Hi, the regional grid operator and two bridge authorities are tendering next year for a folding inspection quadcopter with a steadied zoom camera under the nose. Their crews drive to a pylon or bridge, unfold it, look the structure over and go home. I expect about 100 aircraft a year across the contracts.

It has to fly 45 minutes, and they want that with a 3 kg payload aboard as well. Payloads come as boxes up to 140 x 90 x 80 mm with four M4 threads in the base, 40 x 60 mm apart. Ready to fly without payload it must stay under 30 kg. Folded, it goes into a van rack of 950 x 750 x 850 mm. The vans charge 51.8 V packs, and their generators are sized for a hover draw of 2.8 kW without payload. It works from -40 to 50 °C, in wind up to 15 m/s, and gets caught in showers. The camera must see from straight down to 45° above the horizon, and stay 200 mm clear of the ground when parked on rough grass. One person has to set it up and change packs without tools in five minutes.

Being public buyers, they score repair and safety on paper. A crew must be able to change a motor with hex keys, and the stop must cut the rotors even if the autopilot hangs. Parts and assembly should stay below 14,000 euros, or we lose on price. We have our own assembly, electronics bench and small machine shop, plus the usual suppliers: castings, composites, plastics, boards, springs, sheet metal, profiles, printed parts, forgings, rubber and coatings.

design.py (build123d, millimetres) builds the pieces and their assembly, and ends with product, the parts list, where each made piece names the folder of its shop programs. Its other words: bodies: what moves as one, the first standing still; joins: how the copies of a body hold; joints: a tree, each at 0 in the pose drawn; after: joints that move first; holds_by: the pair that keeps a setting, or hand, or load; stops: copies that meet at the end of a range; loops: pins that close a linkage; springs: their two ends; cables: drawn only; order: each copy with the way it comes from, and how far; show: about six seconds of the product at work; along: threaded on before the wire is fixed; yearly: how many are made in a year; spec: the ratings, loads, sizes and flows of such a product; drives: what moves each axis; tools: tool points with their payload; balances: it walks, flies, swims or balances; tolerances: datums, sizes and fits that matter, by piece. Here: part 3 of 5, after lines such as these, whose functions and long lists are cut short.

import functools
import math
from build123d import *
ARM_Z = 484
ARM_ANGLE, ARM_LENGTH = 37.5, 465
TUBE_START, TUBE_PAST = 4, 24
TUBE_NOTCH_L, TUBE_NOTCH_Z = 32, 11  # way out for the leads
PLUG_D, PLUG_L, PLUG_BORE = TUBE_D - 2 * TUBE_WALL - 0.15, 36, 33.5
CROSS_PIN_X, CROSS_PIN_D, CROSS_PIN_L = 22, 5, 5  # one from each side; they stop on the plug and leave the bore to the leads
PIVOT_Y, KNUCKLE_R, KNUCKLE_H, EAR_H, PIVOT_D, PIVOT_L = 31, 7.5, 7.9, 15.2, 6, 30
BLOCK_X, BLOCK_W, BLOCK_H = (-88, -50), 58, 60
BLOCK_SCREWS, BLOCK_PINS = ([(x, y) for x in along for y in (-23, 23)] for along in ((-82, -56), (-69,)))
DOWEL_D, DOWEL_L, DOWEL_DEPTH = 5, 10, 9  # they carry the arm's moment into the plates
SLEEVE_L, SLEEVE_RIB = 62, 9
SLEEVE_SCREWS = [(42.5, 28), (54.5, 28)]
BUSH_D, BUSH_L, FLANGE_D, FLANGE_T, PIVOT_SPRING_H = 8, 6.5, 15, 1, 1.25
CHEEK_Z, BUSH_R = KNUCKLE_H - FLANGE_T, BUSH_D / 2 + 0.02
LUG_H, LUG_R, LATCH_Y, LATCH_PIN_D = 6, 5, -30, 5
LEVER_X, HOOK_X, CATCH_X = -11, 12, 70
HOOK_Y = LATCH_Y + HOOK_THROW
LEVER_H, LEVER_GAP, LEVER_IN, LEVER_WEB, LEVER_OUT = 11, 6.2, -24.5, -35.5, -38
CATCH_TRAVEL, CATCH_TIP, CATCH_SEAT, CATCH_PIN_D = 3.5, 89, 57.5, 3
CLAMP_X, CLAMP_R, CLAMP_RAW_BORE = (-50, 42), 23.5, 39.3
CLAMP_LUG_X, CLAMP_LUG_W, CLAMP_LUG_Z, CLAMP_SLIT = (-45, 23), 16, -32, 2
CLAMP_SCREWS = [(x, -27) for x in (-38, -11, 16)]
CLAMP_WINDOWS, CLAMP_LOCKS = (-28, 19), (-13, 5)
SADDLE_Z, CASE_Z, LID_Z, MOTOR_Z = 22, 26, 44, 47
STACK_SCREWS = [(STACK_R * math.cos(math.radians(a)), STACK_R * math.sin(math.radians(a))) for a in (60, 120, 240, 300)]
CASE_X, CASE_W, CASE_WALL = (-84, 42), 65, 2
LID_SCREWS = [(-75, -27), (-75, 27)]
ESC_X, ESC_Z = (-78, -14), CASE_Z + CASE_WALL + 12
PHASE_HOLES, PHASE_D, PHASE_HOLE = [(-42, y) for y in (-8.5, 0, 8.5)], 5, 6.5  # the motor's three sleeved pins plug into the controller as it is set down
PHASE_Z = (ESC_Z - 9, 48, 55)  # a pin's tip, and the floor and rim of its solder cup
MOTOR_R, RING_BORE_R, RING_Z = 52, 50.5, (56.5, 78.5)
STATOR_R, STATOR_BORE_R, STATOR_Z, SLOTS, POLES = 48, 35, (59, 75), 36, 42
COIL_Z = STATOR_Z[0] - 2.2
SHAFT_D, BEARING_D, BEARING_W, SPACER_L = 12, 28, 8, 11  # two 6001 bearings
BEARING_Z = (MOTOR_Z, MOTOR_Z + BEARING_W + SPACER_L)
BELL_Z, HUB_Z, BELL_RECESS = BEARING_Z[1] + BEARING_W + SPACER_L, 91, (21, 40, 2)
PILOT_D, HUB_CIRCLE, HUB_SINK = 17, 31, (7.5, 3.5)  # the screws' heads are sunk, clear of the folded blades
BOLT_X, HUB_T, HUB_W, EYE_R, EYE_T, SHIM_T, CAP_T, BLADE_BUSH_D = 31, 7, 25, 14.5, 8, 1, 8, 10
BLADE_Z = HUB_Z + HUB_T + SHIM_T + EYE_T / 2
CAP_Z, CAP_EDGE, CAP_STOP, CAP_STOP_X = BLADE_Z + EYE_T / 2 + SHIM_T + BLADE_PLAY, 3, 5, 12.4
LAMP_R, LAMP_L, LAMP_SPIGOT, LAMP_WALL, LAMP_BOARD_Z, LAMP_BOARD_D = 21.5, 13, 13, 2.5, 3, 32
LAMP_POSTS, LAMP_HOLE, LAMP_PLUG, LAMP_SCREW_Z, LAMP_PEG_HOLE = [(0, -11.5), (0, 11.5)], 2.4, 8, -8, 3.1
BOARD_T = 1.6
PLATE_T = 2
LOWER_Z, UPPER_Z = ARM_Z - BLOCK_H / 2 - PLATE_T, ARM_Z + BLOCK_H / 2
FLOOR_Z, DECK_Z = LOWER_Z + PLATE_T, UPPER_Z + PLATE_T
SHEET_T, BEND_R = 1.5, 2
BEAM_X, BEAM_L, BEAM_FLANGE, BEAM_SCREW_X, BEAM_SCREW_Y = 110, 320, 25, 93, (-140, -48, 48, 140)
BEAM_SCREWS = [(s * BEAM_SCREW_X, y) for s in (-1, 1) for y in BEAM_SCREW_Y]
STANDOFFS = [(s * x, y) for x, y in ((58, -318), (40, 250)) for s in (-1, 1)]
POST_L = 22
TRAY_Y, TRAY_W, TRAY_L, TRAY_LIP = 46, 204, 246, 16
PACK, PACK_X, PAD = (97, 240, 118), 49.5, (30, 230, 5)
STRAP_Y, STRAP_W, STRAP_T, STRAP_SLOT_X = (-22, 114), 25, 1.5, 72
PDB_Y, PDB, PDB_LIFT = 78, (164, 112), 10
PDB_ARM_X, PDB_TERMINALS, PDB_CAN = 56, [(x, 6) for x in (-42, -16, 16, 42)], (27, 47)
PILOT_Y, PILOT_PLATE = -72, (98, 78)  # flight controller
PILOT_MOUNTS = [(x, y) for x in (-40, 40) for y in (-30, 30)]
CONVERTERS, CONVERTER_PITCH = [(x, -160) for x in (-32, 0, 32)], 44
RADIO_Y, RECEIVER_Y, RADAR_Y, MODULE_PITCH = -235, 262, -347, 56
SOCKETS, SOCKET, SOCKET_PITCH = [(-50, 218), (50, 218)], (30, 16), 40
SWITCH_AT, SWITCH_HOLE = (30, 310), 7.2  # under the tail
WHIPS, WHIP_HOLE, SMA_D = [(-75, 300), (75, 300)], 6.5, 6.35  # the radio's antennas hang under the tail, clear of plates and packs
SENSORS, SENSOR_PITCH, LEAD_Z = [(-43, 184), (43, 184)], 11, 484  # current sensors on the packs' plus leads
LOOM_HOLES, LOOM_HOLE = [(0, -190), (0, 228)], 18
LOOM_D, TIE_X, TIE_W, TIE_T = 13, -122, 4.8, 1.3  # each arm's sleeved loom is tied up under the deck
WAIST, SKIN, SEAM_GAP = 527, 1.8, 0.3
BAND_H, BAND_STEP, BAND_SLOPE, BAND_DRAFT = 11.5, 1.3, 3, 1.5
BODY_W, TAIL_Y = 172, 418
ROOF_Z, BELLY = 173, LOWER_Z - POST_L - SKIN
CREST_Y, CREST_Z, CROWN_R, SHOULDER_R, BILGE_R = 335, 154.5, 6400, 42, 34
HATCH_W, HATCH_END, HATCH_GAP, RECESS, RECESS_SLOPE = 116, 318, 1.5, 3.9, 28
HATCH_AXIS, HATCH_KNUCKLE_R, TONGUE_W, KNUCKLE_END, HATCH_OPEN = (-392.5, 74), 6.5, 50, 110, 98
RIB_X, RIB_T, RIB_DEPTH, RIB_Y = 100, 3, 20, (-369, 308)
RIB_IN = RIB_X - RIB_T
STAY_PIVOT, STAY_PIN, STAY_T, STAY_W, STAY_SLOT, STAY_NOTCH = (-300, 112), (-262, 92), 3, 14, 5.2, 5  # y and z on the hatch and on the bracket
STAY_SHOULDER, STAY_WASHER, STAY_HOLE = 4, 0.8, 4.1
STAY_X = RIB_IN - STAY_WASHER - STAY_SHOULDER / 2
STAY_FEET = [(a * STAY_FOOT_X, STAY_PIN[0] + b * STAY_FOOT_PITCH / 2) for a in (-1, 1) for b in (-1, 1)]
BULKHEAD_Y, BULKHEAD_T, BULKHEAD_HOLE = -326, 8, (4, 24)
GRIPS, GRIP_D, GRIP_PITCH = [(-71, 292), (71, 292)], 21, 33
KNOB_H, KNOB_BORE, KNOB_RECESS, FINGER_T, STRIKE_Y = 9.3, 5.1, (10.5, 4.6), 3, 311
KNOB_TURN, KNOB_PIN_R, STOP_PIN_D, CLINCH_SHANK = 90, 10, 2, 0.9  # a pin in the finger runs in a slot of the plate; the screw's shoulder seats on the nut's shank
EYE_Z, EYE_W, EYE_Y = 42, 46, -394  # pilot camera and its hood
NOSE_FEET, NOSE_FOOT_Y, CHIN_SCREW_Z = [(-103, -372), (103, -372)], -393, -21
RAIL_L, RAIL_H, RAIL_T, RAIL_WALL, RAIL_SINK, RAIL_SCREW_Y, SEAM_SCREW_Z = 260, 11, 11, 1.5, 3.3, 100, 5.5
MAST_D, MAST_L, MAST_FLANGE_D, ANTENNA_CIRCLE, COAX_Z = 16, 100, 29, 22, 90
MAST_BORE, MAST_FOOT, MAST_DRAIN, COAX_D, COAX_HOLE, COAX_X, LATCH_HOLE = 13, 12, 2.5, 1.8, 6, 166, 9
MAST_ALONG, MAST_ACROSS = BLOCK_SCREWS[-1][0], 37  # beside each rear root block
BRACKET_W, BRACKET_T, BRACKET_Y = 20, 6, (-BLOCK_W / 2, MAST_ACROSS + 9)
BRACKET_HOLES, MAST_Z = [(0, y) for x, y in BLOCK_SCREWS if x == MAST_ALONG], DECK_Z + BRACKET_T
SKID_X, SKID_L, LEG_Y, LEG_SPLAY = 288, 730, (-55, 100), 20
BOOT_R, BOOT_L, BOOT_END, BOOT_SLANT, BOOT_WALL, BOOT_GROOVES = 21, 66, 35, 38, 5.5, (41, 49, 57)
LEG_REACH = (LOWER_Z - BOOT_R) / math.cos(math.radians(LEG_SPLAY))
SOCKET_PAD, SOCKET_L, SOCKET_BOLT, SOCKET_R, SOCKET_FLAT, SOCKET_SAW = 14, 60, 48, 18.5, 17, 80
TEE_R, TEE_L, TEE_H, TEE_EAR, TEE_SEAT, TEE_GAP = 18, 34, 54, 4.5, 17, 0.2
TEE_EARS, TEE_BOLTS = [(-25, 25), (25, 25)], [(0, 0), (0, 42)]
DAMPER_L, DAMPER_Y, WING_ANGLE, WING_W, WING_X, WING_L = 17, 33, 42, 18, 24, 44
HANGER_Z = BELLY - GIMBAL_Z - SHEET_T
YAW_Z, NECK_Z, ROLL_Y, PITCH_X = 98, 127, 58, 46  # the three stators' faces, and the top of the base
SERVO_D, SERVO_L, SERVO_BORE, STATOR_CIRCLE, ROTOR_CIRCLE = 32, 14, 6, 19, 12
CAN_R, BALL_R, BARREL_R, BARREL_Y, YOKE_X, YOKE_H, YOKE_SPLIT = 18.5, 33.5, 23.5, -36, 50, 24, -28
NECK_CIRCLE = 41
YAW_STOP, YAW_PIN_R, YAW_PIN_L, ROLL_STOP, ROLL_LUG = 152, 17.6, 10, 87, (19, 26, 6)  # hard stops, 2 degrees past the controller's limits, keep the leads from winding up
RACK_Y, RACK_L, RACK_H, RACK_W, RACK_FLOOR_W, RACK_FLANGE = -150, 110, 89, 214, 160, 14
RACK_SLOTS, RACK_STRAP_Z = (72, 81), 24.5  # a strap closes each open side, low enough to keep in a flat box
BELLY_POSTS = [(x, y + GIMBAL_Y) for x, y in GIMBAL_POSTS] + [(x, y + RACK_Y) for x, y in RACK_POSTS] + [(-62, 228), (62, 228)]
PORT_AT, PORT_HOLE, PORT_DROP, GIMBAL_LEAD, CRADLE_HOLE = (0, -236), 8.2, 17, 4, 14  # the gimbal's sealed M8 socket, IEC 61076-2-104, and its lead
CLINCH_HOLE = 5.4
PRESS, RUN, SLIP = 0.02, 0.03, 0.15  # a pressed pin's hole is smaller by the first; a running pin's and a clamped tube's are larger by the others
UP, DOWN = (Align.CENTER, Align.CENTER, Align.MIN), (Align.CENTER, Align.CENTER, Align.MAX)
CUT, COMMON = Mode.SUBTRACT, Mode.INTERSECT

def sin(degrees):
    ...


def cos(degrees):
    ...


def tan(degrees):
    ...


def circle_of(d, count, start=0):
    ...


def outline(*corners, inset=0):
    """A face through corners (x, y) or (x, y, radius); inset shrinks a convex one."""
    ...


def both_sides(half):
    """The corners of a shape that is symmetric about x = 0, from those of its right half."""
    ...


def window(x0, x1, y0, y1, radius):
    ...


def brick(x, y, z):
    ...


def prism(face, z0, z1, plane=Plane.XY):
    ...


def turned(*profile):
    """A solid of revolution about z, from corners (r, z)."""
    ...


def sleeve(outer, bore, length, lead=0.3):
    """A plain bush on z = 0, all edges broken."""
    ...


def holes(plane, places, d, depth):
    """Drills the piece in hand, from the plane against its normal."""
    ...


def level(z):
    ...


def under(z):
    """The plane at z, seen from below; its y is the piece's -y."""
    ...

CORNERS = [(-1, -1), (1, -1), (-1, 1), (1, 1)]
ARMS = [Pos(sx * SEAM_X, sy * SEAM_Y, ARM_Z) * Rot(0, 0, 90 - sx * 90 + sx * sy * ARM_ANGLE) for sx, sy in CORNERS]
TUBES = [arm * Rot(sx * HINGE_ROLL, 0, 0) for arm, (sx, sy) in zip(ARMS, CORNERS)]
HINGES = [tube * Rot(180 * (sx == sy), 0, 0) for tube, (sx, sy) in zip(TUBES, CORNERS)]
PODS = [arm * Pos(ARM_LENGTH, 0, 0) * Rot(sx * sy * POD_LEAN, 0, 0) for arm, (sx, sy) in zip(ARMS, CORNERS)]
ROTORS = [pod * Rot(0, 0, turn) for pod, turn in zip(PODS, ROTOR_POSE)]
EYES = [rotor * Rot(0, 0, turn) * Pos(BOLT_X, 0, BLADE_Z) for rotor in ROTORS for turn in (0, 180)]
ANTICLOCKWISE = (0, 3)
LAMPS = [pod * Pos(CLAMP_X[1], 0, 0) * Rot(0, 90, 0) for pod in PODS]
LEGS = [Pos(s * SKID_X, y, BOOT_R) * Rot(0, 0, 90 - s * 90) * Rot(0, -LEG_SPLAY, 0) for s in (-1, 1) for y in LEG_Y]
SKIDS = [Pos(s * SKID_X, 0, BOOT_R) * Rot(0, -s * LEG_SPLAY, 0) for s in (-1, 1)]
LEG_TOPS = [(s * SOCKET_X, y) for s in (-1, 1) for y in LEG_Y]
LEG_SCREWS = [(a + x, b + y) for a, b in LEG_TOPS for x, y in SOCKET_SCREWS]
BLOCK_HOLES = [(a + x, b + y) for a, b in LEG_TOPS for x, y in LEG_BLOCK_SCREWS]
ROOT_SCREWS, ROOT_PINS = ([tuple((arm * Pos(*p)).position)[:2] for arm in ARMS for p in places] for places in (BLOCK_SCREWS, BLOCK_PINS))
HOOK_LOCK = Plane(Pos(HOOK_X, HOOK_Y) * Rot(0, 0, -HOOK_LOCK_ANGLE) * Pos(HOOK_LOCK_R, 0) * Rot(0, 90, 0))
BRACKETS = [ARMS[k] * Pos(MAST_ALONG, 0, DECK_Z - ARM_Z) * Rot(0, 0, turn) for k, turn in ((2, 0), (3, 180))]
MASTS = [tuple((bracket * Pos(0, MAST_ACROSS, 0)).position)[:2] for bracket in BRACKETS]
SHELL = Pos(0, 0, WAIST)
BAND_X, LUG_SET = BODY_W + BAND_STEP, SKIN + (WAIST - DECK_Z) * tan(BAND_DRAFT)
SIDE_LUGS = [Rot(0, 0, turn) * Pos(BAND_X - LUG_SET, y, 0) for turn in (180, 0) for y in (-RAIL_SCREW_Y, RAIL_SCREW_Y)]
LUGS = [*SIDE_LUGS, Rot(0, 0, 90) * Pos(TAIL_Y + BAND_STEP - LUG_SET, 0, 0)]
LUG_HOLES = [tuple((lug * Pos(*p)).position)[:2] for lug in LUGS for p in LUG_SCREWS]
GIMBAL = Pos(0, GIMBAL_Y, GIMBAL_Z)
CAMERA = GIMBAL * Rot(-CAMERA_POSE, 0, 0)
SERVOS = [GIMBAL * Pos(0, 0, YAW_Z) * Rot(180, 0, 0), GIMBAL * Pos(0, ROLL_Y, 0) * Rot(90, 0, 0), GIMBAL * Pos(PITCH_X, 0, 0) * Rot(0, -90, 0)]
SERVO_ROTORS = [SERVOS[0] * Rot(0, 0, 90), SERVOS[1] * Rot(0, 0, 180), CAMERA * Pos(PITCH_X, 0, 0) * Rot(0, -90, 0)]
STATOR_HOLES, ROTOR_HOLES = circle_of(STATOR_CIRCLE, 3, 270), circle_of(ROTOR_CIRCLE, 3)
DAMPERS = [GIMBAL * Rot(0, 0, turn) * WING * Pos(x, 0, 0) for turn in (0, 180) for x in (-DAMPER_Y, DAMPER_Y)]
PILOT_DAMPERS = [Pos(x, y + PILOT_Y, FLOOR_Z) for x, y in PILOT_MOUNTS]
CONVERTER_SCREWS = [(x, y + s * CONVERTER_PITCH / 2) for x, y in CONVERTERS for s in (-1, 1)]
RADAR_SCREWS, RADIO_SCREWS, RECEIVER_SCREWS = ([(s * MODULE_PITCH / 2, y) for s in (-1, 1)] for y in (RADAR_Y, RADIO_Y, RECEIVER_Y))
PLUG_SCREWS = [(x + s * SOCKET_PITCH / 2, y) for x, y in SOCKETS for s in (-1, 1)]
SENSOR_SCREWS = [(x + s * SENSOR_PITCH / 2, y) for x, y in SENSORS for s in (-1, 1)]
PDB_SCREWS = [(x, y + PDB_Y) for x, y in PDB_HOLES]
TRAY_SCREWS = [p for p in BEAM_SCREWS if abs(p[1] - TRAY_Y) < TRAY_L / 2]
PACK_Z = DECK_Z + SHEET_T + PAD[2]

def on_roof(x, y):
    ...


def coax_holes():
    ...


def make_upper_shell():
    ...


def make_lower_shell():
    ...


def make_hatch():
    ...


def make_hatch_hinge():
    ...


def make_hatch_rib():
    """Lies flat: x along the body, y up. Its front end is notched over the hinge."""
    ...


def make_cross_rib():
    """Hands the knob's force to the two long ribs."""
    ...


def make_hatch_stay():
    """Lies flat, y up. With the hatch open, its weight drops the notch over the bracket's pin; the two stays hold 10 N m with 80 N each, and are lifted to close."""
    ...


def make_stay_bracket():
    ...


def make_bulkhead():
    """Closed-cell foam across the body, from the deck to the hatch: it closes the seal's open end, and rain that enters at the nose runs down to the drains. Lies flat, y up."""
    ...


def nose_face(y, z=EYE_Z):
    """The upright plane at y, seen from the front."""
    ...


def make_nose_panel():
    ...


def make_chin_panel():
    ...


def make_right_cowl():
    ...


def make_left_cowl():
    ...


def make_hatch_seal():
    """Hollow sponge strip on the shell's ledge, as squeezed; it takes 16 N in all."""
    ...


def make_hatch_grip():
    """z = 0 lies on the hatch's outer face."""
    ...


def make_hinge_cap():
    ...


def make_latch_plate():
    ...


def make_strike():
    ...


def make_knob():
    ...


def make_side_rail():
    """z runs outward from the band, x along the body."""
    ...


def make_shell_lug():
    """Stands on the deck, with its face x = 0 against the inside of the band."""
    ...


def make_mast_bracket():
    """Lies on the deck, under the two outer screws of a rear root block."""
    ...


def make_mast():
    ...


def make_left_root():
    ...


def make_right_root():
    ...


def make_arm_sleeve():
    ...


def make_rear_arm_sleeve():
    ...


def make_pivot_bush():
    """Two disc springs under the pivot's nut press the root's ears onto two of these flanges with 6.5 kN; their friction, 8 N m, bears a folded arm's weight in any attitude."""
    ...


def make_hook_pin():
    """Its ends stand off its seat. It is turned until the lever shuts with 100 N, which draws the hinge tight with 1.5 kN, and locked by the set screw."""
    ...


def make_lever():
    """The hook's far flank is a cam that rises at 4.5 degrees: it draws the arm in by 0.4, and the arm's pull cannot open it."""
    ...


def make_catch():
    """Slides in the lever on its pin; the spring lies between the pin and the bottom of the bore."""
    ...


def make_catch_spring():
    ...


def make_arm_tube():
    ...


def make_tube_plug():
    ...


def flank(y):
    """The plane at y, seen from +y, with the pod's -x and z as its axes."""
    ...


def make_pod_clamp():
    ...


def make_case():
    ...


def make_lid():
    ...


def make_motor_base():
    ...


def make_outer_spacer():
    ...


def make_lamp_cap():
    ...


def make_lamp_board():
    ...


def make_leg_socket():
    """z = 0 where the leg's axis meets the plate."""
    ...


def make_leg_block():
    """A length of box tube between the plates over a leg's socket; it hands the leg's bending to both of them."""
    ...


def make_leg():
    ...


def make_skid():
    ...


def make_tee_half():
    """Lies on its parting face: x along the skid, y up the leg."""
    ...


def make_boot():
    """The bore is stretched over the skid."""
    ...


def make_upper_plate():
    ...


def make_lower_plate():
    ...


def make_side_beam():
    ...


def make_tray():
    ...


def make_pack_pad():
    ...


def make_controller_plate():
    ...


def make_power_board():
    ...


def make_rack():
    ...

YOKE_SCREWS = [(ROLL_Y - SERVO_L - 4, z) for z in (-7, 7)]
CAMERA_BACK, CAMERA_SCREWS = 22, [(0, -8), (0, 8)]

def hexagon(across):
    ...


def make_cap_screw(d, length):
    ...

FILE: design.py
def make_button_screw(d, length):
    with BuildPart() as screw:
        add(turned((0, -length), (0.39 * d, -length), (d / 2, 0.11 * d - length), (d / 2, 0), (0.95 * d, 0), (0.95 * d, 0.08 * d), (0.75 * d, 0.42 * d, 0.5 * d), (0.4 * d, 0.55 * d), (0, 0.55 * d)))
        add(prism(hexagon(0.62 * d), 0.2 * d, d), mode=CUT)
    return screw.part


def make_set_screw(d, length):
    with BuildPart() as screw:
        add(turned((0, -length), (d / 3, -length), (d / 2, d / 6 - length), (d / 2, -0.1 * d), (0.4 * d, 0), (0, 0)))
        add(prism(hexagon(d / 2), -2 * d / 3, 0), mode=CUT)
    return screw.part


def make_tapping_screw(d, length):
    with BuildPart() as screw:
        add(turned((0, -length), (0.1 * d, -length), (d / 2, 0.8 * d - length), (d / 2, 0), (0.95 * d, 0), (0.95 * d, 0.48 * d), (0.63 * d, 0.83 * d), (0, 0.83 * d)))
        with Locations(Pos(0, 0, 0.83 * d), Pos(0, 0, 0.83 * d) * Rot(0, 0, 90)):
            Box(d, 0.2 * d, 0.45 * d, align=DOWN, mode=CUT)
    return screw.part


def make_shoulder_screw(d, length, thread, tail, head, high):
    with BuildPart() as screw:
        add(turned((0, -length - tail), (thread / 2 - 0.4, -length - tail), (thread / 2, 0.4 - length - tail), (thread / 2, -length), (d / 2 - 0.3, -length), (d / 2 - 0.015, 0.3 - length),
                   (d / 2 - 0.015, 0), (head / 2, 0), (head / 2, high - 0.4), (head / 2 - 0.4, high), (0, high)))
        add(prism(hexagon(d / 2), high - 2.4, high), mode=CUT)
    return screw.part


def make_lock_nut(d, across, metal, high):
    with BuildPart() as nut:
        extrude(hexagon(across), metal)
        Cylinder(0.47 * across, high, align=UP)
        holes(level(high), [(0, 0)], d, high)
    return nut.part


def make_clinch_nut():
    with BuildPart() as nut:
        add(turned((2, -CLINCH_SHANK), (CLINCH_HOLE / 2, -CLINCH_SHANK), (CLINCH_HOLE / 2, 0), (3.95, 0), (3.95, 2), (2, 2)))
    return nut.part


def make_grommet(hole, bore):
    """Its flange stands on z = 0."""
    with BuildPart() as grommet:
        add(turned((bore / 2, -3), (hole / 2 - 0.5, -3), (hole / 2, -2.2), (hole / 2, 0), (hole / 2 + 1.5, 0), (hole / 2 + 1.5, 1.5, 1), (bore / 2, 1.5, 1)))
    return grommet.part


def make_ring(bore, outer, high, z=0):
    """Washers, inserts and bearing rings."""
    with BuildPart() as ring:
        add(turned((bore / 2, z), (outer / 2, z), (outer / 2, z + high), (bore / 2, z + high)))
    return ring.part


def make_bearing_ring(bore, outer, high):
    with BuildPart() as ring:
        add(sleeve(outer, bore, high))
    return ring.part


def make_dowel(d, length):
    with BuildPart() as pin:
        Cylinder(d / 2, length, align=UP)
        chamfer(pin.edges().filter_by(GeomType.CIRCLE), d / 10)
    return pin.part


def make_spacer(d, across, length):
    with BuildPart() as spacer:
        extrude(hexagon(across), length)
        holes(level(length), [(0, 0)], d, length)
    return spacer.part


# ================================================================ Bought units

def make_stator():
    z0, z1 = STATOR_Z
    with BuildPart() as stator:
        with BuildSketch(level(z0)):
            Circle(STATOR_BORE_R + 3.5)
            with PolarLocations(0, SLOTS):
                add(outline((38, -1.8), (46.8, -1.8), (46.8, -3.2), (STATOR_R - 0.1, -3.2), (STATOR_R - 0.1, 3.2), (46.8, 3.2), (46.8, 1.8), (38, 1.8)))
            Circle(STATOR_BORE_R, mode=CUT)
        extrude(amount=z1 - z0)
        with PolarLocations(0, SLOTS):
            add(brick((39.2, 46.2), (-3.2, 3.2), (COIL_Z, z1 + z0 - COIL_Z)))
    return stator.part


def make_magnets():
    with BuildPart() as magnets:
        with BuildSketch(level(STATOR_Z[0])):
            Circle(RING_BORE_R - 0.03)
            add(outline(*[(r * cos(a), r * sin(a)) for k in range(POLES) for r, a in ((48.5, 360 * k / POLES - 3.5), (48.5, 360 * k / POLES + 3.5), (50, 360 * k / POLES + 3.5), (50, 360 * (k + 1) / POLES - 3.5))]), mode=CUT)
        extrude(amount=STATOR_Z[1] - STATOR_Z[0])
    return magnets.part


def make_speed_controller():
    x0, x1 = ESC_X
    with BuildPart() as esc:
        add(prism(window(x0, x1, -22, 22, 3), CASE_Z + CASE_WALL, ESC_Z))
        with Locations(*[(x0 + 9, y, ESC_Z) for y in (-11, 0, 11)]):
            Cylinder(5, 15, align=UP)
        with Locations(*[(x, y, ESC_Z) for x in (-52, -32, -22) for y in (-15, 15)]):
            Box(7, 9, 1.5, align=UP)
        holes(level(ESC_Z), PHASE_HOLES, PHASE_D - PRESS, ESC_Z - PHASE_Z[0] + 1)
    return esc.part


def make_phase_pin():
    tip, floor, rim = PHASE_Z
    with BuildPart() as pin:
        add(turned((0, tip), (PHASE_D / 2, tip, 1.2), (PHASE_D / 2, rim), (2.1, rim), (2.1, floor), (0, floor)))
    return pin.part


def make_loom_tie():
    """Through two slots in the deck and round the loom below; z = 0 on the deck."""
    r, low, t = LOOM_D / 2, -PLATE_T - LOOM_D, TIE_T
    with BuildPart() as tie:
        add(prism(outline(*both_sides([(r + t, low - t, r + t), (r + t, t, t)])), -TIE_W / 2, TIE_W / 2, Plane.YZ))
        add(prism(outline(*both_sides([(r, low, r), (r, 0)])), -TIE_W / 2, TIE_W / 2, Plane.YZ), mode=CUT)
        add(prism(window(-4, 4, -3, 3, 1), t, 6))
    return tie.part


def make_servo_stator():
    with BuildPart() as stator:
        add(turned((SERVO_BORE / 2, 0), (SERVO_D / 2, 0), (SERVO_D / 2, 4), (13, 4), (13, 9.7), (SERVO_BORE / 2, 9.7)))
        holes(level(5), STATOR_HOLES, 2, 5)
    return stator.part


def make_servo_rotor():
    with BuildPart() as rotor:
        add(turned((13.2, 4.4), (SERVO_D / 2, 4.4), (SERVO_D / 2, SERVO_L), (SERVO_BORE / 2, SERVO_L), (SERVO_BORE / 2, 10), (13.2, 10)))
        holes(level(SERVO_L), ROTOR_HOLES, 2, 4)
    return rotor.part


def make_gimbal_board():
    """Hangs from z = 0 on its two spacers."""
    with BuildPart() as board:
        add(turned((0, -9.6), (16.5, -9.6), (16.5, -8), (0, -8)))
        add([brick((-5, 5), (-4, 4), (-8, -4)), brick((-4, 4), (-4, 4), (-12, -9.6)), brick((-5, 5), (7, 13), (-8, -6.8)), brick((-5, 5), (-13, -7), (-8, -6.8))])
        with Locations(*circle_of(24, 2)):
            Cylinder(2.2, 8, align=DOWN)
        holes(Plane.XY, circle_of(24, 2), 2, 6)
    return board.part


def make_zoom_camera():
    with BuildPart() as camera:
        add(prism(window(-14.5, 14.5, -14.5, 14.5, 3), -CAMERA_BACK, 18, Plane.XZ))
        add(Plane.XZ * turned((0, 18), (12, 18), (12, 33), (10, 33), (10, 32), (6, 30), (6, 31), (0, 32)))
        holes(flank(CAMERA_BACK), CAMERA_SCREWS, 2, 5)
    return camera.part


def make_glass():
    with BuildPart() as glass:
        Cylinder(12.9, 1.5, align=DOWN)
    return glass.part


def make_pilot_camera():
    """Its lens points to +z."""
    with BuildPart() as camera:
        extrude(window(-9.5, 9.5, -9.5, 9.5, 2), -16)
        add(turned((0, 0), (7, 0), (7, 10), (5, 10), (5, 9), (3, 10.2, 4), (0, 10.4)))
    return camera.part


def make_damper():
    with BuildPart() as damper:
        add(turned((0, 0), (5.5, 0), (5.5, 1.5), (9.5, 4, 4), (9.5, DAMPER_L - 4, 4), (5.5, DAMPER_L - 1.5), (5.5, DAMPER_L), (0, DAMPER_L)))
        holes(level(DAMPER_L), [(0, 0)], 3, 6)
        holes(under(0), [(0, 0)], 3, 6)
    return damper.part


def make_antenna():
    with BuildPart() as antenna:
        add(turned((0, 0), (13.5, 0), (13.5, 22), (12.3, 24), (12, 62, 2), (0, 62)))
        Cylinder(3.2, 4, align=DOWN)  # SMA, 1/4-36
        holes(under(0), circle_of(ANTENNA_CIRCLE, 3), 2.5, 6)
    return antenna.part


def module(width, length, high, screws, fins=0):
    """A cased unit on z = 0, with M3 threads in its foot."""
    with BuildPart() as unit:
        extrude(window(-width / 2, width / 2, -length / 2, length / 2, 3), high)
        if fins:
            with Locations((0, 0, high)), GridLocations((width - 8) / fins, 1, fins, 1):
                Box(2.5, length, 3, align=DOWN, mode=CUT)
        if screws:
            holes(under(0), screws, 3, 6)
    return unit.part


MODULE_SCREWS = [(-MODULE_PITCH / 2, 0), (MODULE_PITCH / 2, 0)]
CONVERTER_FEET = [(0, -CONVERTER_PITCH / 2), (0, CONVERTER_PITCH / 2)]


def make_converter():
    return module(28, 54, 15, CONVERTER_FEET, 4)


def make_receiver():
    return module(66, 40, 16, MODULE_SCREWS)


def make_radar():
    return module(96, 17, 52, MODULE_SCREWS)


def make_radio():
    return module(92, 58, 24, MODULE_SCREWS, 12)


def make_panel_socket(d, across):
    """Its flange lies inside the belly, whose outer face is z = 0."""
    with BuildPart() as socket:
        add(turned((0, -12), (d / 2 - 1, -12), (d / 2 - 1, -4), (d / 2, -4), (d / 2, 8.5), (d / 2 - 0.5, 9), (0, 9)))
        add(prism(hexagon(across), -SKIN - 3, -SKIN))
    return socket.part


def make_whip():
    with BuildPart() as whip:
        add(turned((SMA_D / 2, 4), (5.5, 4), (5.5, 30), (4, 34), (3.5, 104, 2), (0, 104), (0, 10), (SMA_D / 2, 10)))
    return whip.part


def make_gimbal_plug():
    """Its lead leaves toward +y."""
    with BuildPart() as plug:
        add(turned((4, 4), (5.5, 4), (5.5, 11), (5, 11.5), (5, PORT_DROP + 5, 2), (0, PORT_DROP + 5), (0, 10), (4, 10)))
        with Locations((0, 0, PORT_DROP)):
            Cylinder(3.5, 12, align=UP, rotation=(-90, 0, 0))
    return plug.part


def make_flight_controller():
    with BuildPart() as unit:
        add(module(86, 44, 14, []))
        add(prism(window(-19, 19, -19, 19, 3), 14, 30))
        with Locations((0, 0, 14)), GridLocations(62, 12, 2, 3):
            Box(12, 5, 3, align=DOWN, mode=CUT)
    return unit.part


def make_pack():
    width, length, high = PACK
    with BuildPart() as pack:
        add(prism(window(-width / 2, width / 2, 0, high, 5), -length / 2, length / 2, Plane.XZ))
        add(brick((-16, 16), (length / 2, length / 2 + 6), (high - 26, high - 10)))
        add(prism(window(-50, 50, high - 20, high + 27, 16) - window(-47, 47, high - 17, high + 24, 13), -11, 11, Plane.YZ))
    return pack.part


def make_strap():
    """Round both packs, and through the tray's slots under its floor; z = 0 on the deck."""
    side, top, low, t = PACK_X + PACK[0] / 2, PACK_Z - DECK_Z + PACK[2], PACK_Z - DECK_Z, STRAP_T
    inner = [(STRAP_SLOT_X - 1, 0), (STRAP_SLOT_X - 1, low), (side, low, 5), (side, top, 5)]
    outer = [(STRAP_SLOT_X - 1 + t, -t), (STRAP_SLOT_X - 1 + t, low - t), (side + t, low - t, 5 + t), (side + t, top + t, 5 + t)]
    with BuildPart() as strap:
        add(prism(outline(*both_sides(outer)), -STRAP_W / 2, STRAP_W / 2, Plane.XZ))
        add(prism(outline(*both_sides(inner)), -STRAP_W / 2, STRAP_W / 2, Plane.XZ), mode=CUT)
        add(prism(window(-20, 20, -15, 15, 3), top + t, top + 7))
    return strap.part


def make_payload_strap():
    """Through the slots in both walls of the rack, beside the box; z = 0 in the middle of its width."""
    (near, far), end, t = RACK_SLOTS, RACK_L / 2, STRAP_T
    with BuildPart() as strap:
        add(prism(window(near - t / 2, far + t / 2, -end - t, end + t, 1 + t), -STRAP_W / 2, STRAP_W / 2))
        add(prism(window(near + t / 2, far - t / 2, -end, end, 1), -STRAP_W / 2, STRAP_W / 2), mode=CUT)
        add(prism(window(-20, 20, -15, 15, 3), far + t / 2, far + t / 2 + 5.5, Plane.YZ))
    return strap.part


def make_pack_socket():
    x, y = SOCKET[0] / 2, SOCKET[1] / 2
    with BuildPart() as socket:
        add(prism(window(-x, x, -y, y, 3), -12, 14))
        add(prism(window(-x - 9, x + 9, -y - 1, y + 1, 4), 0, 5))
        add(prism(outline((2 - x, 2 - y), (x - 5, 2 - y), (x - 2, 5 - y), (x - 2, y - 2), (2 - x, y - 2)), 4, 14), mode=CUT)
        holes(level(5), [(-SOCKET_PITCH / 2, 0), (SOCKET_PITCH / 2, 0)], 3, 5)
    return socket.part

def make_pack_plug():
    x, y = SOCKET[0] / 2, SOCKET[1] / 2
    with BuildPart() as plug:
        add(prism(outline((2 - x, 2 - y), (x - 5, 2 - y), (x - 2, 5 - y), (x - 2, y - 2), (2 - x, y - 2)), 4.5, 14))
        add(brick((-6, 6), (2 - y - PRESS, y - 2 + PRESS), (6, 13)))
        add(prism(window(-x, x, -y, y, 3), 14, 40))
    return plug.part


XT90_KEY = [(-9.5, 1.2), (9.5, 1.2), (9.5, 9.4), (-7.5, 9.4), (-9.5, 7.5)]  # the chamfer is on the minus side


def make_arm_socket():
    """Its mouth lies on y = 0 and faces +y."""
    with BuildPart() as socket:
        add(prism(outline((-10.7, 0), (10.7, 0), (10.7, 10.6), (-8, 10.6), (-10.7, 8)), 0, 24, Plane.XZ))
        add(prism(outline(*XT90_KEY), 0, 11, Plane.XZ), mode=CUT)
    return socket.part


def make_arm_plug():
    with BuildPart() as plug:
        add(prism(outline(*XT90_KEY), 0, 10.5, Plane.XZ))
        add(brick((-9.5 - PRESS, 9.5 + PRESS), (-9, -1), (3, 6)))
        add(prism(window(-10.7, 10.7, 0.3, 10.3, 2), -16, 0, Plane.XZ))
    return plug.part


def make_current_sensor():
    """Hangs from z = 0."""
    with BuildPart() as sensor:
        add(prism(outline((-9, 0), (-9, -39, 8), (9, -39, 8), (9, 0)), -6, 6, Plane.XZ))
        holes(flank(6), [(0, LEAD_Z - UPPER_Z)], 10, 12)
        holes(Plane.XY, [(-SENSOR_PITCH / 2, 0), (SENSOR_PITCH / 2, 0)], 3, 8)
    return sensor.part


def make_safety_switch():
    with BuildPart() as switch:
        add(turned((0, -14), (4.75, -14), (4.75, -4), (3.5, -4), (3.5, 3), (2, 3), (2, 8), (0, 8)))
        add(brick((-3, 3), (-0.3, 0.3), (-19.1, -14)))
    return switch.part


# ================================================================ The place of every copy

HERE, OVER = Location(), Rot(180, 0, 0)


def down(frames, places, z):
    """Screws that go in from above, or anything that stands on z."""
    return [frame * Pos(x, y, z) for frame in frames for x, y in places]


def up(frames, places, z):
    """Screws that go in from below, or anything that hangs from z."""
    return [at * OVER for at in down(frames, places, z)]


def stacked(frames, *heights):
    return [frame * Pos(0, 0, z) for frame in frames for z in heights]


BEAMS = [Pos(s * BEAM_X, 0, ARM_Z) * Rot(0, -s * 90, 0) * Rot(0, 0, 90) for s in (-1, 1)]
PIVOTS = [tube * Pos(0, -sx * sy * PIVOT_Y, 0) for tube, (sx, sy) in zip(TUBES, CORNERS)]
MAST_AT = [Pos(x, y, MAST_Z) * Rot(0, 0, 180 * (x < 0)) for x, y in MASTS]
GRIP_AT = [SHELL * on_roof(*p) for p in GRIPS]
LATCH = SHELL * Pos(0, CREST_Y, CREST_Z)
STAY_WAY = (STAY_PIN[0] - STAY_PIVOT[0], STAY_PIN[1] - STAY_PIVOT[1])
STAY_EYES = [SHELL * Pos(s * RIB_IN, *at) * Rot(0, -s * 90, 0) for at in (STAY_PIVOT, STAY_PIN) for s in (-1, 1)]
TEES = [leg * Rot(0, 0, turn) * Plane.YZ.location for leg in LEGS for turn in (0, 180)]
BOARD = Pos(0, PDB_Y, FLOOR_Z + PDB_LIFT)
ARM_SOCKETS = [BOARD * Pos(sx * PDB_ARM_X, sy * PDB[1] / 2, BOARD_T) * Rot(0, 0, 180 * (sy < 0)) for sx, sy in CORNERS]
HATCH_ENDS = [SHELL * Pos(0, *HATCH_AXIS) * Rot(0, s * 90, 0) for s in (-1, 1)]
BARREL = CAMERA * Pos(0, BARREL_Y, 0) * Rot(90, 0, 0)
RACK_Z = BELLY - RACK_H
ORIGIN = [(0, 0)]

AT = {
    "Lower plate": [Pos(0, 0, LOWER_Z)],
    "Upper plate": [Pos(0, 0, UPPER_Z)],
    "Side beam": BEAMS,
    "Beam nut": [at for x, y in BEAM_SCREWS for at in (Pos(x, y, FLOOR_Z + SHEET_T), Pos(x, y, UPPER_Z - SHEET_T) * OVER)],
    "Standoff": down([HERE], STANDOFFS, FLOOR_Z),
    "Lower frame screw, thread lock": up([HERE], [*BEAM_SCREWS, *STANDOFFS], LOWER_Z),
    "Upper frame screw, thread lock": down([HERE], [p for p in (*BEAM_SCREWS, *STANDOFFS) if p not in TRAY_SCREWS], DECK_Z),
    "Lower root screw, thread lock": up([HERE], ROOT_SCREWS, LOWER_Z),
    "Upper root screw, thread lock": [arm * Pos(x, y, DECK_Z - ARM_Z) for k, arm in enumerate(ARMS) for x, y in BLOCK_SCREWS if k < 2 or x != MAST_ALONG],
    "Root dowel": down([HERE], ROOT_PINS, LOWER_Z) + up([HERE], ROOT_PINS, DECK_Z),
    "Loom tie": down(ARMS, [(TIE_X, 0)], DECK_Z - ARM_Z),
    "Belly post": down([HERE], BELLY_POSTS, LOWER_Z - POST_L),
    "Post screw, thread lock": down([HERE], BELLY_POSTS, FLOOR_Z),
    "Belly screw, nylon patch": up([HERE], BELLY_POSTS[:8], BELLY - SHEET_T) + up([HERE], BELLY_POSTS[8:], BELLY - 0.5),
    "Belly washer": down([HERE], BELLY_POSTS[8:], BELLY - 0.5),
    "Payload rack": [Pos(0, RACK_Y, RACK_Z)],
    "Payload strap": [Pos(0, RACK_Y, RACK_Z + RACK_STRAP_Z) * Rot(0, 0, turn) for turn in (180, 0)],

    "Power board": [BOARD],
    "Board spacer": down([HERE], PDB_SCREWS, FLOOR_Z),
    "Board screw, nylon patch": down([HERE], PDB_SCREWS, FLOOR_Z + PDB_LIFT + BOARD_T),
    "Spacer screw, nylon patch": up([HERE], PDB_SCREWS, LOWER_Z),
    "Arm socket": ARM_SOCKETS,
    "Arm plug": ARM_SOCKETS,
    "Converter 5 V": down([HERE], CONVERTERS[::2], FLOOR_Z),
    "Converter 12 V": down([HERE], CONVERTERS[1:2], FLOOR_Z),
    "Radar": [Pos(0, RADAR_Y, FLOOR_Z)],
    "Floor screw, nylon patch": up([HERE], [*CONVERTER_SCREWS, *RADAR_SCREWS, *[(x, y + PILOT_Y) for x, y in PILOT_MOUNTS]], LOWER_Z),
    "Controller damper": PILOT_DAMPERS,
    "Controller plate": [Pos(0, PILOT_Y, FLOOR_Z + DAMPER_L)],
    "Controller screw, thread lock": stacked(PILOT_DAMPERS, DAMPER_L + SHEET_T),
    "Flight controller": [Pos(0, PILOT_Y, FLOOR_Z + DAMPER_L + SHEET_T)],
    "Radio": [Pos(0, RADIO_Y, DECK_Z)],
    "Satellite receiver": [Pos(0, RECEIVER_Y, DECK_Z)],
    "Safety switch": up([HERE], [SWITCH_AT], BELLY + SKIN - 4),
    "Switch nut": up([HERE], [SWITCH_AT], BELLY),
    "Antenna socket": up([HERE], WHIPS, BELLY),
    "Antenna nut": up([HERE], WHIPS, BELLY),
    "Radio antenna": up([HERE], WHIPS, BELLY),
    "Gimbal socket": up([HERE], [PORT_AT], BELLY),
    "Gimbal socket nut": up([HERE], [PORT_AT], BELLY),
    "Gimbal plug": up([HERE], [PORT_AT], BELLY),
    "Coax grommet": [SHELL * plane.offset(COAX_X - BODY_W).location for plane in coax_holes()],
    "Deck grommet": down([HERE], LOOM_HOLES, DECK_Z),
    "Pack socket": down([HERE], SOCKETS, DECK_Z),
    "Pack plug": down([HERE], SOCKETS, DECK_Z),
    "Deck screw, thread lock": up([HERE], [*RADIO_SCREWS, *RECEIVER_SCREWS, *PLUG_SCREWS], UPPER_Z),
    "Current sensor": down([HERE], SENSORS, UPPER_Z),
    "Sensor screw, nylon patch": down([HERE], SENSOR_SCREWS, DECK_Z),
    "Battery tray": [Pos(0, TRAY_Y, DECK_Z)],
    "Tray screw, thread lock": down([HERE], TRAY_SCREWS, DECK_Z + SHEET_T),
    "Pack pad": down([HERE], [(-PACK_X, TRAY_Y), (PACK_X, TRAY_Y)], DECK_Z + SHEET_T),
    "Battery pack": down([HERE], [(-PACK_X, TRAY_Y), (PACK_X, TRAY_Y)], PACK_Z),
    "Battery strap": down([HERE], [(0, y) for y in STRAP_Y], DECK_Z),

    "Upper shell": [SHELL],
    "Lower shell": [SHELL],
    "Chin panel": [SHELL],
    "Nose panel": [SHELL],
    "Left cowl": [SHELL],
    "Right cowl": [SHELL],
    "Hatch seal": [SHELL],
    "Hatch": [SHELL],
    "Hatch hinge": [SHELL],
    "Hatch rib": [SHELL * Plane.YZ.offset(x).location for x in (-RIB_X, RIB_X - RIB_T)],
    "Hatch pin": stacked(HATCH_ENDS, HATCH_W - 80.2),
    "Hinge cap": stacked(HATCH_ENDS, KNUCKLE_END + 0.4),
    "Hatch grip": GRIP_AT,
    "Grip screw": down(GRIP_AT, [(-GRIP_PITCH / 2, 0), (GRIP_PITCH / 2, 0)], 0),
    "Strike": [SHELL * on_roof(0, STRIKE_Y)],
    "Latch plate": [LATCH],
    "Latch nut": [LATCH * OVER],
    "Hatch knob": stacked([LATCH], SHEET_T),
    "Knob spring washer": stacked([LATCH], SHEET_T + KNOB_H - KNOB_RECESS[1]),
    "Knob screw, nylon patch": stacked([LATCH], CLINCH_SHANK + 6),
    "Knob pin": down([LATCH], [(0, -KNOB_PIN_R)], 0.3),
    "Cross rib": [SHELL * on_roof(0, RIB_Y[1]) * Pos(0, 0, -SKIN) * Rot(90, 0, 0)],
    "Hatch stay": [SHELL * Plane((s * STAY_X - STAY_T / 2, *STAY_PIVOT), x_dir=(0, *STAY_WAY), z_dir=(1, 0, 0)).location for s in (-1, 1)],
    "Stay screw, nylon patch": stacked(STAY_EYES, STAY_WASHER + STAY_SHOULDER),
    "Stay washer": STAY_EYES,
    "Stay nut": up(STAY_EYES[:2], ORIGIN, -RIB_T) + up(STAY_EYES[2:], ORIGIN, -SHEET_T),
    "Stay bracket": [Pos(s * (RIB_IN + SHEET_T), STAY_PIN[0], DECK_Z) * Rot(0, 0, -s * 90) * Rot(90, 0, 0) for s in (-1, 1)],
    "Stay bracket nut": down([HERE], STAY_FEET, DECK_Z + SHEET_T),
    "Stay bracket screw, thread lock": up([HERE], STAY_FEET, UPPER_Z),
    "Splash bulkhead": [SHELL * Pos(0, BULKHEAD_Y + BULKHEAD_T / 2, 0) * Rot(90, 0, 0)],
    "Pilot camera": [SHELL * nose_face(EYE_Y + 4).location],
    "Foot insert": up([HERE], NOSE_FEET, DECK_Z),
    "Foot screw, thread lock": up([HERE], NOSE_FEET, UPPER_Z),
    "Chin insert": down([SHELL * nose_face(NOSE_FOOT_Y, CHIN_SCREW_Z).location], [(x, 0) for x, y in NOSE_FEET], 0),
    "Chin screw, nylon patch": down([SHELL * nose_face(NOSE_FOOT_Y, CHIN_SCREW_Z).location], [(x, 0) for x, y in NOSE_FEET], 4),
    "Shell lug": stacked(LUGS, DECK_Z),
    "Lug screw, thread lock": up([HERE], LUG_HOLES, UPPER_Z),
    "Side rail": [SHELL * Rot(0, 0, turn) * Plane.YZ.offset(BAND_X).location for turn in (180, 0)],
    "Rail screw, nylon patch": [lug * Pos(LUG_SET + RAIL_T - RAIL_SINK, 0, WAIST + s * SEAM_SCREW_Z) * Rot(0, 90, 0) for lug in SIDE_LUGS for s in (-1, 1)],
    "Tail screw, nylon patch": [LUGS[-1] * Pos(LUG_SET - SEAM_SCREW_Z / 2 * tan(BAND_DRAFT), 0, WAIST + s * SEAM_SCREW_Z) * Rot(0, 90, 0) for s in (-1, 1)],
    "Mast bracket": BRACKETS,
    "Bracket screw, thread lock": down(BRACKETS, BRACKET_HOLES, BRACKET_T),
    "Antenna mast": MAST_AT,
    "Mast screw, thread lock": up(MAST_AT, ORIGIN, -BRACKET_T),
    "Antenna": stacked(MAST_AT, MAST_L),
    "Antenna screw, nylon patch": up(MAST_AT, circle_of(ANTENNA_CIRCLE, 3), MAST_L - 3),

    "Leg socket": stacked(LEGS, LEG_REACH),
    "Leg block": down([HERE], LEG_TOPS, FLOOR_Z),
    "Block screw, thread lock": down([HERE], BLOCK_HOLES, DECK_Z),
    "Socket screw, thread lock": down([HERE], LEG_SCREWS, DECK_Z),
    "Leg": LEGS,
    "Leg bolt": [leg * Pos(0, s * SOCKET_FLAT, LEG_REACH - SOCKET_BOLT) * Rot(-s * 90, 0, 0) for leg, s in zip(LEGS, (-1, -1, 1, 1))],
    "Leg nut": [leg * Pos(0, -s * SOCKET_FLAT, LEG_REACH - SOCKET_BOLT) * Rot(s * 90, 0, 0) for leg, s in zip(LEGS, (-1, -1, 1, 1))],
    "Skid": SKIDS,
    "Tee half": TEES,
    "Tee screw": down(TEES[::2], TEE_EARS, TEE_EAR),
    "Tee bolt": down(TEES[::2], TEE_BOLTS, TEE_SEAT),
    "Tee nut": [at for tee in TEES[1::2] for at in down([tee], TEE_EARS, TEE_EAR) + down([tee], TEE_BOLTS, TEE_SEAT)],
    "Skid boot": [Pos(skid.position) * Rot(0, 0, turn) * Pos(0, SKID_L / 2 + BOOT_END, 0) * Rot(90, 0, 0) for skid in SKIDS for turn in (180, 0)],

    "Left root": HINGES[::2],
    "Right root": HINGES[1::2],
    "Arm sleeve": HINGES[:2],
    "Rear arm sleeve": HINGES[2:],
    "Pivot bush": [hinge * Pos(0, PIVOT_Y, 0) * side * Pos(0, 0, CHEEK_Z) for hinge in HINGES for side in (HERE, OVER)],
    "Pivot bolt": stacked(PIVOTS, EAR_H),
    "Pivot spring washer": stacked(PIVOTS, -EAR_H - PIVOT_SPRING_H, -EAR_H - 2 * PIVOT_SPRING_H),
    "Pivot nut": up(PIVOTS, ORIGIN, -EAR_H - 2 * PIVOT_SPRING_H),
    "Sleeve screw, thread lock": down(HINGES, SLEEVE_SCREWS, SLEEVE_RIB),
    "Cross pin": [hinge * side * Pos(CROSS_PIN_X, 0, PLUG_D / 2) for hinge in HINGES for side in (HERE, OVER)],
    "Hook pin": down(HINGES, [(HOOK_X, HOOK_Y)], 0),
    "Hook screw, thread lock": [hinge * HOOK_LOCK.location for hinge in HINGES],
    "Latch lever": HINGES,
    "Lever pin": down(HINGES, [(LEVER_X, LATCH_Y)], -LEVER_H),
    "Safety catch": HINGES,
    "Catch pin": down(HINGES, [(CATCH_X, LATCH_Y)], -LEVER_H),
    "Catch spring": [hinge * Pos(CATCH_SEAT, LATCH_Y, 0) * Rot(0, 90, 0) for hinge in HINGES],
    "Arm tube": TUBES,
    "Tube plug": [tube * Pos(x, 0, 0) * Rot(0, 90, 0) for tube in TUBES for x in (TUBE_START, ARM_LENGTH + TUBE_PAST - TUBE_NOTCH_L - PLUG_L - 2)],

    "Pod clamp": PODS,
    "Clamp screw, thread lock": [pod * Pos(x, CLAMP_LUG_W / 2, z) * Rot(-90, 0, 0) for pod in PODS for x, z in CLAMP_SCREWS],
    "Pod lock screw, thread lock": [pod * Pos(CLAMP_LOCKS[k // 2], s * CLAMP_R, 0) * Rot(-s * 90, 0, 0) for k, pod in enumerate(PODS) for s in (-1, 1)],
    "Controller case": PODS,
    "Speed controller": PODS,
    "Case lid": PODS,
    "Lid screw, thread lock": down(PODS, LID_SCREWS, MOTOR_Z),
    "Stack screw, thread lock": up(PODS, STACK_SCREWS, SADDLE_Z),
    "Phase pin": down(PODS, PHASE_HOLES, 0),
    "Phase sleeve": down(PODS, PHASE_HOLES, ESC_Z),
    "Motor base": PODS,
    "Motor stator": PODS,
    "Motor bearing outer ring": stacked(PODS, *BEARING_Z),
    "Outer spacer": stacked(PODS, MOTOR_Z + BEARING_W),
    "Lamp cap": LAMPS,
    "Lamp board": stacked(LAMPS, LAMP_BOARD_Z - BOARD_T),
    "Lamp board screw": up(LAMPS, LAMP_POSTS, LAMP_BOARD_Z - BOARD_T),
    "Lamp screw, nylon patch": [lamp * Pos(0, s * CLAMP_R, LAMP_SCREW_Z) * Rot(-s * 90, 0, 0) for lamp in LAMPS for s in (-1, 1)],
    "Motor bearing inner ring": stacked(PODS, *BEARING_Z),
    "Inner spacer": stacked(PODS, *(z + BEARING_W for z in BEARING_Z)),
    "Motor shaft": ROTORS,
    "Shaft washer": stacked(ROTORS, MOTOR_Z - 1.2),
    "Shaft screw, thread lock": up(ROTORS, ORIGIN, MOTOR_Z - 1.2),
    "Motor bell": ROTORS,
    "Rotor ring": ROTORS,
    "Rotor magnets": ROTORS,
    "Propeller hub": stacked(ROTORS, HUB_Z),
    "Hub screw, thread lock": down(ROTORS, circle_of(HUB_CIRCLE, 4, 45), HUB_Z + HUB_T - HUB_SINK[1]),
    "Hub cap": stacked(ROTORS, CAP_Z),
    "Blade bush": stacked(EYES, -EYE_T / 2 - SHIM_T),
    "Blade washer": stacked(EYES, -EYE_T / 2 - SHIM_T, EYE_T / 2),
    "Blade spring washer": stacked(EYES, EYE_T / 2 + SHIM_T),
    "Blade bolt, thread lock": stacked(EYES, CAP_Z + CAP_T - BLADE_Z),
    "Anticlockwise blade": [eye for k, eye in enumerate(EYES) if k // 2 in ANTICLOCKWISE],
    "Clockwise blade": [eye for k, eye in enumerate(EYES) if k // 2 not in ANTICLOCKWISE],

    "Gimbal hanger": stacked([GIMBAL], HANGER_Z),
    "Gimbal grommet": down([GIMBAL], ORIGIN, NECK_Z + SHEET_T),
    "Gimbal damper": DAMPERS,
    "Upper damper screw, thread lock": stacked(DAMPERS, DAMPER_L + SHEET_T),
    "Lower damper screw, thread lock": up(DAMPERS, ORIGIN, -SHEET_T),
    "Gimbal cradle": stacked([GIMBAL], NECK_Z),
    "Cradle screw, thread lock": down([GIMBAL], circle_of(NECK_CIRCLE, 4, 45), NECK_Z + SHEET_T),
    "Gimbal controller": stacked([GIMBAL], NECK_Z),
    "Gimbal board screw, nylon patch": down([GIMBAL], circle_of(24, 2), NECK_Z + SHEET_T),
    "Gimbal base": [GIMBAL],
    "Gimbal motor stator": SERVOS,
    "Gimbal motor rotor": SERVO_ROTORS,
    "Stator screw, nylon patch": [at for servo, grip in zip(SERVOS, (3, 3, 2)) for at in up([servo], STATOR_HOLES, -grip)],
    "Rotor screw, nylon patch": down(SERVO_ROTORS, ROTOR_HOLES, SERVO_L + 3),
    "Yaw stop pin": down([GIMBAL], [(0, YAW_PIN_R)], YAW_Z - YAW_PIN_L / 2),
    "Yaw arm": [GIMBAL],
    "Neck cover": [GIMBAL],
    "Yoke cover": [GIMBAL],
    "Roll yoke": [GIMBAL],
    "Idler arm": [GIMBAL],
    "Idler screw": [GIMBAL * Pos(YOKE_SPLIT - 3, y, z) * Rot(0, -90, 0) for y, z in YOKE_SCREWS],
    "Idler bearing outer ring": [GIMBAL * Pos(-BALL_R, 0, 0) * Rot(0, -90, 0)],
    "Idler bearing inner ring": [GIMBAL * Pos(-BALL_R, 0, 0) * Rot(0, -90, 0)],
    "Camera shell": [CAMERA],
    "Zoom camera": [CAMERA],
    "Camera screw, nylon patch": down([CAMERA * flank(CAMERA_BACK + 3).location], CAMERA_SCREWS, 0),
    "Lens bezel": [BARREL],
    "Lens window": [BARREL],
}


def placed(name, piece):
    return [at * piece for at in AT[name]]


if __name__ == "__main__":
    assembly = Compound(children=[
        *placed("Lower plate", make_lower_plate()),  # Lower plate
        *placed("Upper plate", make_upper_plate()),  # Upper plate
        *placed("Side beam", make_side_beam()),  # Side beam
        *placed("Beam nut", make_clinch_nut()),  # Beam nut
        *placed("Standoff", make_spacer(4, 8, BLOCK_H)),  # Standoff
        *placed("Lower frame screw, thread lock", make_button_screw(4, 8)),  # Lower frame screw, thread lock
        *placed("Upper frame screw, thread lock", make_button_screw(4, 8)),  # Upper frame screw, thread lock
        *placed("Lower root screw, thread lock", make_button_screw(4, 10)),  # Lower root screw, thread lock
        *placed("Upper root screw, thread lock", make_button_screw(4, 10)),  # Upper root screw, thread lock
        *placed("Root dowel", make_dowel(DOWEL_D, DOWEL_L)),  # Root dowel
        *placed("Loom tie", make_loom_tie()),  # Loom tie
        *placed("Belly post", make_spacer(3, 7, POST_L)),  # Belly post
        *placed("Post screw, thread lock", make_button_screw(3, 8)),  # Post screw, thread lock
        *placed("Belly screw, nylon patch", make_button_screw(3, 8)),  # Belly screw, nylon patch
        *placed("Belly washer", make_ring(3.2, 7, 0.5)),  # Belly washer
        *placed("Payload rack", make_rack()),  # Payload rack
        *placed("Payload strap", make_payload_strap()),  # Payload strap
        *placed("Power board", make_power_board()),  # Power board
        *placed("Board spacer", make_spacer(3, 5.5, PDB_LIFT)),  # Board spacer
        *placed("Board screw, nylon patch", make_button_screw(3, 6)),  # Board screw, nylon patch
        *placed("Spacer screw, nylon patch", make_button_screw(3, 6)),  # Spacer screw, nylon patch
        *placed("Arm socket", make_arm_socket()),  # Arm socket
        *placed("Arm plug", make_arm_plug()),  # Arm plug
        *placed("Converter 5 V", make_converter()),  # Converter 5 V
        *placed("Converter 12 V", make_converter()),  # Converter 12 V
        *placed("Radar", make_radar()),  # Radar
        *placed("Floor screw, nylon patch", make_button_screw(3, 6)),  # Floor screw, nylon patch
        *placed("Controller damper", make_damper()),  # Controller damper
        *placed("Controller plate", make_controller_plate()),  # Controller plate
        *placed("Controller screw, thread lock", make_button_screw(3, 6)),  # Controller screw, thread lock
        *placed("Flight controller", make_flight_controller()),  # Flight controller
        *placed("Radio", make_radio()),  # Radio
        *placed("Satellite receiver", make_receiver()),  # Satellite receiver
        *placed("Safety switch", make_safety_switch()),  # Safety switch
        *placed("Switch nut", make_spacer(7, 10, 2)),  # Switch nut
        *placed("Antenna socket", make_panel_socket(SMA_D, 9.5)),  # Antenna socket
        *placed("Antenna nut", make_spacer(SMA_D, 9.5, 2)),  # Antenna nut
        *placed("Radio antenna", make_whip()),  # Radio antenna
        *placed("Gimbal socket", make_panel_socket(8, 12)),  # Gimbal socket
        *placed("Gimbal socket nut", make_spacer(8, 12, 2)),  # Gimbal socket nut
        *placed("Gimbal plug", make_gimbal_plug()),  # Gimbal plug
        *placed("Coax grommet", make_grommet(COAX_HOLE + 0.7, COAX_D)),  # Coax grommet
        *placed("Deck grommet", make_grommet(LOOM_HOLE, LOOM_HOLE - 3)),  # Deck grommet
        *placed("Pack socket", make_pack_socket()),  # Pack socket
        *placed("Pack plug", make_pack_plug()),  # Pack plug
        *placed("Deck screw, thread lock", make_button_screw(3, 6)),  # Deck screw, thread lock
        *placed("Current sensor", make_current_sensor()),  # Current sensor
        *placed("Sensor screw, nylon patch", make_button_screw(3, 8)),  # Sensor screw, nylon patch
        *placed("Battery tray", make_tray()),  # Battery tray
        *placed("Tray screw, thread lock", make_button_screw(4, 10)),  # Tray screw, thread lock
        *placed("Pack pad", make_pack_pad()),  # Pack pad
        *placed("Battery pack", make_pack()),  # Battery pack
        *placed("Battery strap", make_strap()),  # Battery strap
        *placed("Upper shell", make_upper_shell()),  # Upper shell
        *placed("Lower shell", make_lower_shell()),  # Lower shell
        *placed("Chin panel", make_chin_panel()),  # Chin panel
        *placed("Nose panel", make_nose_panel()),  # Nose panel
        *placed("Left cowl", make_left_cowl()),  # Left cowl
        *placed("Right cowl", make_right_cowl()),  # Right cowl
        *placed("Hatch seal", make_hatch_seal()),  # Hatch seal
        *placed("Hatch", make_hatch()),  # Hatch
        *placed("Hatch hinge", make_hatch_hinge()),  # Hatch hinge
        *placed("Hatch rib", make_hatch_rib()),  # Hatch rib
        *placed("Hatch pin", make_dowel(4, 80)),  # Hatch pin
        *placed("Hinge cap", make_hinge_cap()),  # Hinge cap
        *placed("Hatch grip", make_hatch_grip()),  # Hatch grip
        *placed("Grip screw", make_tapping_screw(2.2, 9.5)),  # Grip screw
        *placed("Strike", make_strike()),  # Strike
        *placed("Latch plate", make_latch_plate()),  # Latch plate
        *placed("Latch nut", make_clinch_nut()),  # Latch nut
        *placed("Hatch knob", make_knob()),  # Hatch knob
        *placed("Knob spring washer", make_ring(5.3, 10, 0.5)),  # Knob spring washer
        *placed("Knob screw, nylon patch", make_shoulder_screw(5, 6, 4, 5, 8, 4)),  # Knob screw, nylon patch
        *placed("Knob pin", make_dowel(STOP_PIN_D, 4)),  # Knob pin
        *placed("Cross rib", make_cross_rib()),  # Cross rib
        *placed("Hatch stay", make_hatch_stay()),  # Hatch stay
        *placed("Stay screw, nylon patch", make_shoulder_screw(5, STAY_SHOULDER, 4, 8, 9, 4)),  # Stay screw, nylon patch
        *placed("Stay washer", make_ring(4.3, 9, STAY_WASHER)),  # Stay washer
        *placed("Stay nut", make_spacer(4, 7, 3.2)),  # Stay nut
        *placed("Stay bracket", make_stay_bracket()),  # Stay bracket
        *placed("Stay bracket nut", make_clinch_nut()),  # Stay bracket nut
        *placed("Stay bracket screw, thread lock", make_button_screw(4, 8)),  # Stay bracket screw, thread lock
        *placed("Splash bulkhead", make_bulkhead()),  # Splash bulkhead
        *placed("Pilot camera", make_pilot_camera()),  # Pilot camera
        *placed("Foot insert", make_ring(4, 5, 6, -6)),  # Foot insert
        *placed("Foot screw, thread lock", make_button_screw(4, 8)),  # Foot screw, thread lock
        *placed("Chin insert", make_ring(3, 4, 4, -4)),  # Chin insert
        *placed("Chin screw, nylon patch", make_button_screw(3, 8)),  # Chin screw, nylon patch
        *placed("Shell lug", make_shell_lug()),  # Shell lug
        *placed("Lug screw, thread lock", make_button_screw(3, 8)),  # Lug screw, thread lock
        *placed("Side rail", make_side_rail()),  # Side rail
        *placed("Rail screw, nylon patch", make_cap_screw(3, 16)),  # Rail screw, nylon patch
        *placed("Tail screw, nylon patch", make_button_screw(3, 8)),  # Tail screw, nylon patch
        *placed("Mast bracket", make_mast_bracket()),  # Mast bracket
        *placed("Bracket screw, thread lock", make_button_screw(4, 16)),  # Bracket screw, thread lock
        *placed("Antenna mast", make_mast()),  # Antenna mast
        *placed("Mast screw, thread lock", make_cap_screw(4, 12)),  # Mast screw, thread lock
        *placed("Antenna", make_antenna()),  # Antenna
        *placed("Antenna screw, nylon patch", make_cap_screw(2.5, 8)),  # Antenna screw, nylon patch
        *placed("Leg socket", make_leg_socket()),  # Leg socket
        *placed("Leg block", make_leg_block()),  # Leg block
        *placed("Block screw, thread lock", make_button_screw(3, 6)),  # Block screw, thread lock
        *placed("Socket screw, thread lock", make_cap_screw(4, 70)),  # Socket screw, thread lock
        *placed("Leg", make_leg()),  # Leg
        *placed("Leg bolt", make_cap_screw(4, 40)),  # Leg bolt
        *placed("Leg nut", make_lock_nut(4, 7, 3.2, 5)),  # Leg nut
        *placed("Skid", make_skid()),  # Skid
        *placed("Tee half", make_tee_half()),  # Tee half
        *placed("Tee screw", make_cap_screw(4, 16)),  # Tee screw
        *placed("Tee bolt", make_button_screw(4, 40)),  # Tee bolt

        *placed("Tee nut", make_lock_nut(4, 7, 3.2, 5)),  # Tee nut
        *placed("Skid boot", make_boot()),  # Skid boot
        *placed("Left root", make_left_root()),  # Left root
        *placed("Right root", make_right_root()),  # Right root
        *placed("Arm sleeve", make_arm_sleeve()),  # Arm sleeve
        *placed("Rear arm sleeve", make_rear_arm_sleeve()),  # Rear arm sleeve
        *placed("Pivot bush", make_pivot_bush()),  # Pivot bush
        *placed("Pivot bolt", make_shoulder_screw(PIVOT_D, PIVOT_L, 5, 9.5, 10, 4.5)),  # Pivot bolt
        *placed("Pivot spring washer", make_ring(5.3, 11, PIVOT_SPRING_H)),  # Pivot spring washer
        *placed("Pivot nut", make_lock_nut(5, 8, 4.7, 6.2)),  # Pivot nut
        *placed("Sleeve screw, thread lock", make_cap_screw(4, 16)),  # Sleeve screw, thread lock
        *placed("Cross pin", make_bearing_ring(3, CROSS_PIN_D, CROSS_PIN_L)),  # Cross pin
        *placed("Hook pin", make_hook_pin()),  # Hook pin
        *placed("Hook screw, thread lock", make_set_screw(3, 5)),  # Hook screw, thread lock
        *placed("Latch lever", make_lever()),  # Latch lever
        *placed("Lever pin", make_dowel(LATCH_PIN_D, 2 * LEVER_H)),  # Lever pin
        *placed("Safety catch", make_catch()),  # Safety catch
        *placed("Catch pin", make_dowel(CATCH_PIN_D, 2 * LEVER_H)),  # Catch pin
        *placed("Catch spring", make_catch_spring()),  # Catch spring
        *placed("Arm tube", make_arm_tube()),  # Arm tube
        *placed("Tube plug", make_tube_plug()),  # Tube plug
        *placed("Pod clamp", make_pod_clamp()),  # Pod clamp
        *placed("Clamp screw, thread lock", make_cap_screw(4, 16)),  # Clamp screw, thread lock
        *placed("Pod lock screw, thread lock", make_set_screw(3, 5)),  # Pod lock screw, thread lock
        *placed("Controller case", make_case()),  # Controller case
        *placed("Speed controller", make_speed_controller()),  # Speed controller
        *placed("Case lid", make_lid()),  # Case lid
        *placed("Lid screw, thread lock", make_button_screw(3, 8)),  # Lid screw, thread lock
        *placed("Stack screw, thread lock", make_cap_screw(4, 35)),  # Stack screw, thread lock
        *placed("Phase pin", make_phase_pin()),  # Phase pin
        *placed("Phase sleeve", make_ring(PHASE_D - 0.05, PHASE_HOLE - 0.05, COIL_Z - ESC_Z)),  # Phase sleeve
        *placed("Motor base", make_motor_base()),  # Motor base
        *placed("Motor stator", make_stator()),  # Motor stator
        *placed("Motor bearing outer ring", make_bearing_ring(17.7, BEARING_D, BEARING_W)),  # Motor bearing outer ring
        *placed("Outer spacer", make_outer_spacer()),  # Outer spacer
        *placed("Lamp cap", make_lamp_cap()),  # Lamp cap
        *placed("Lamp board", make_lamp_board()),  # Lamp board
        *placed("Lamp board screw", make_tapping_screw(2.2, 6.5)),  # Lamp board screw
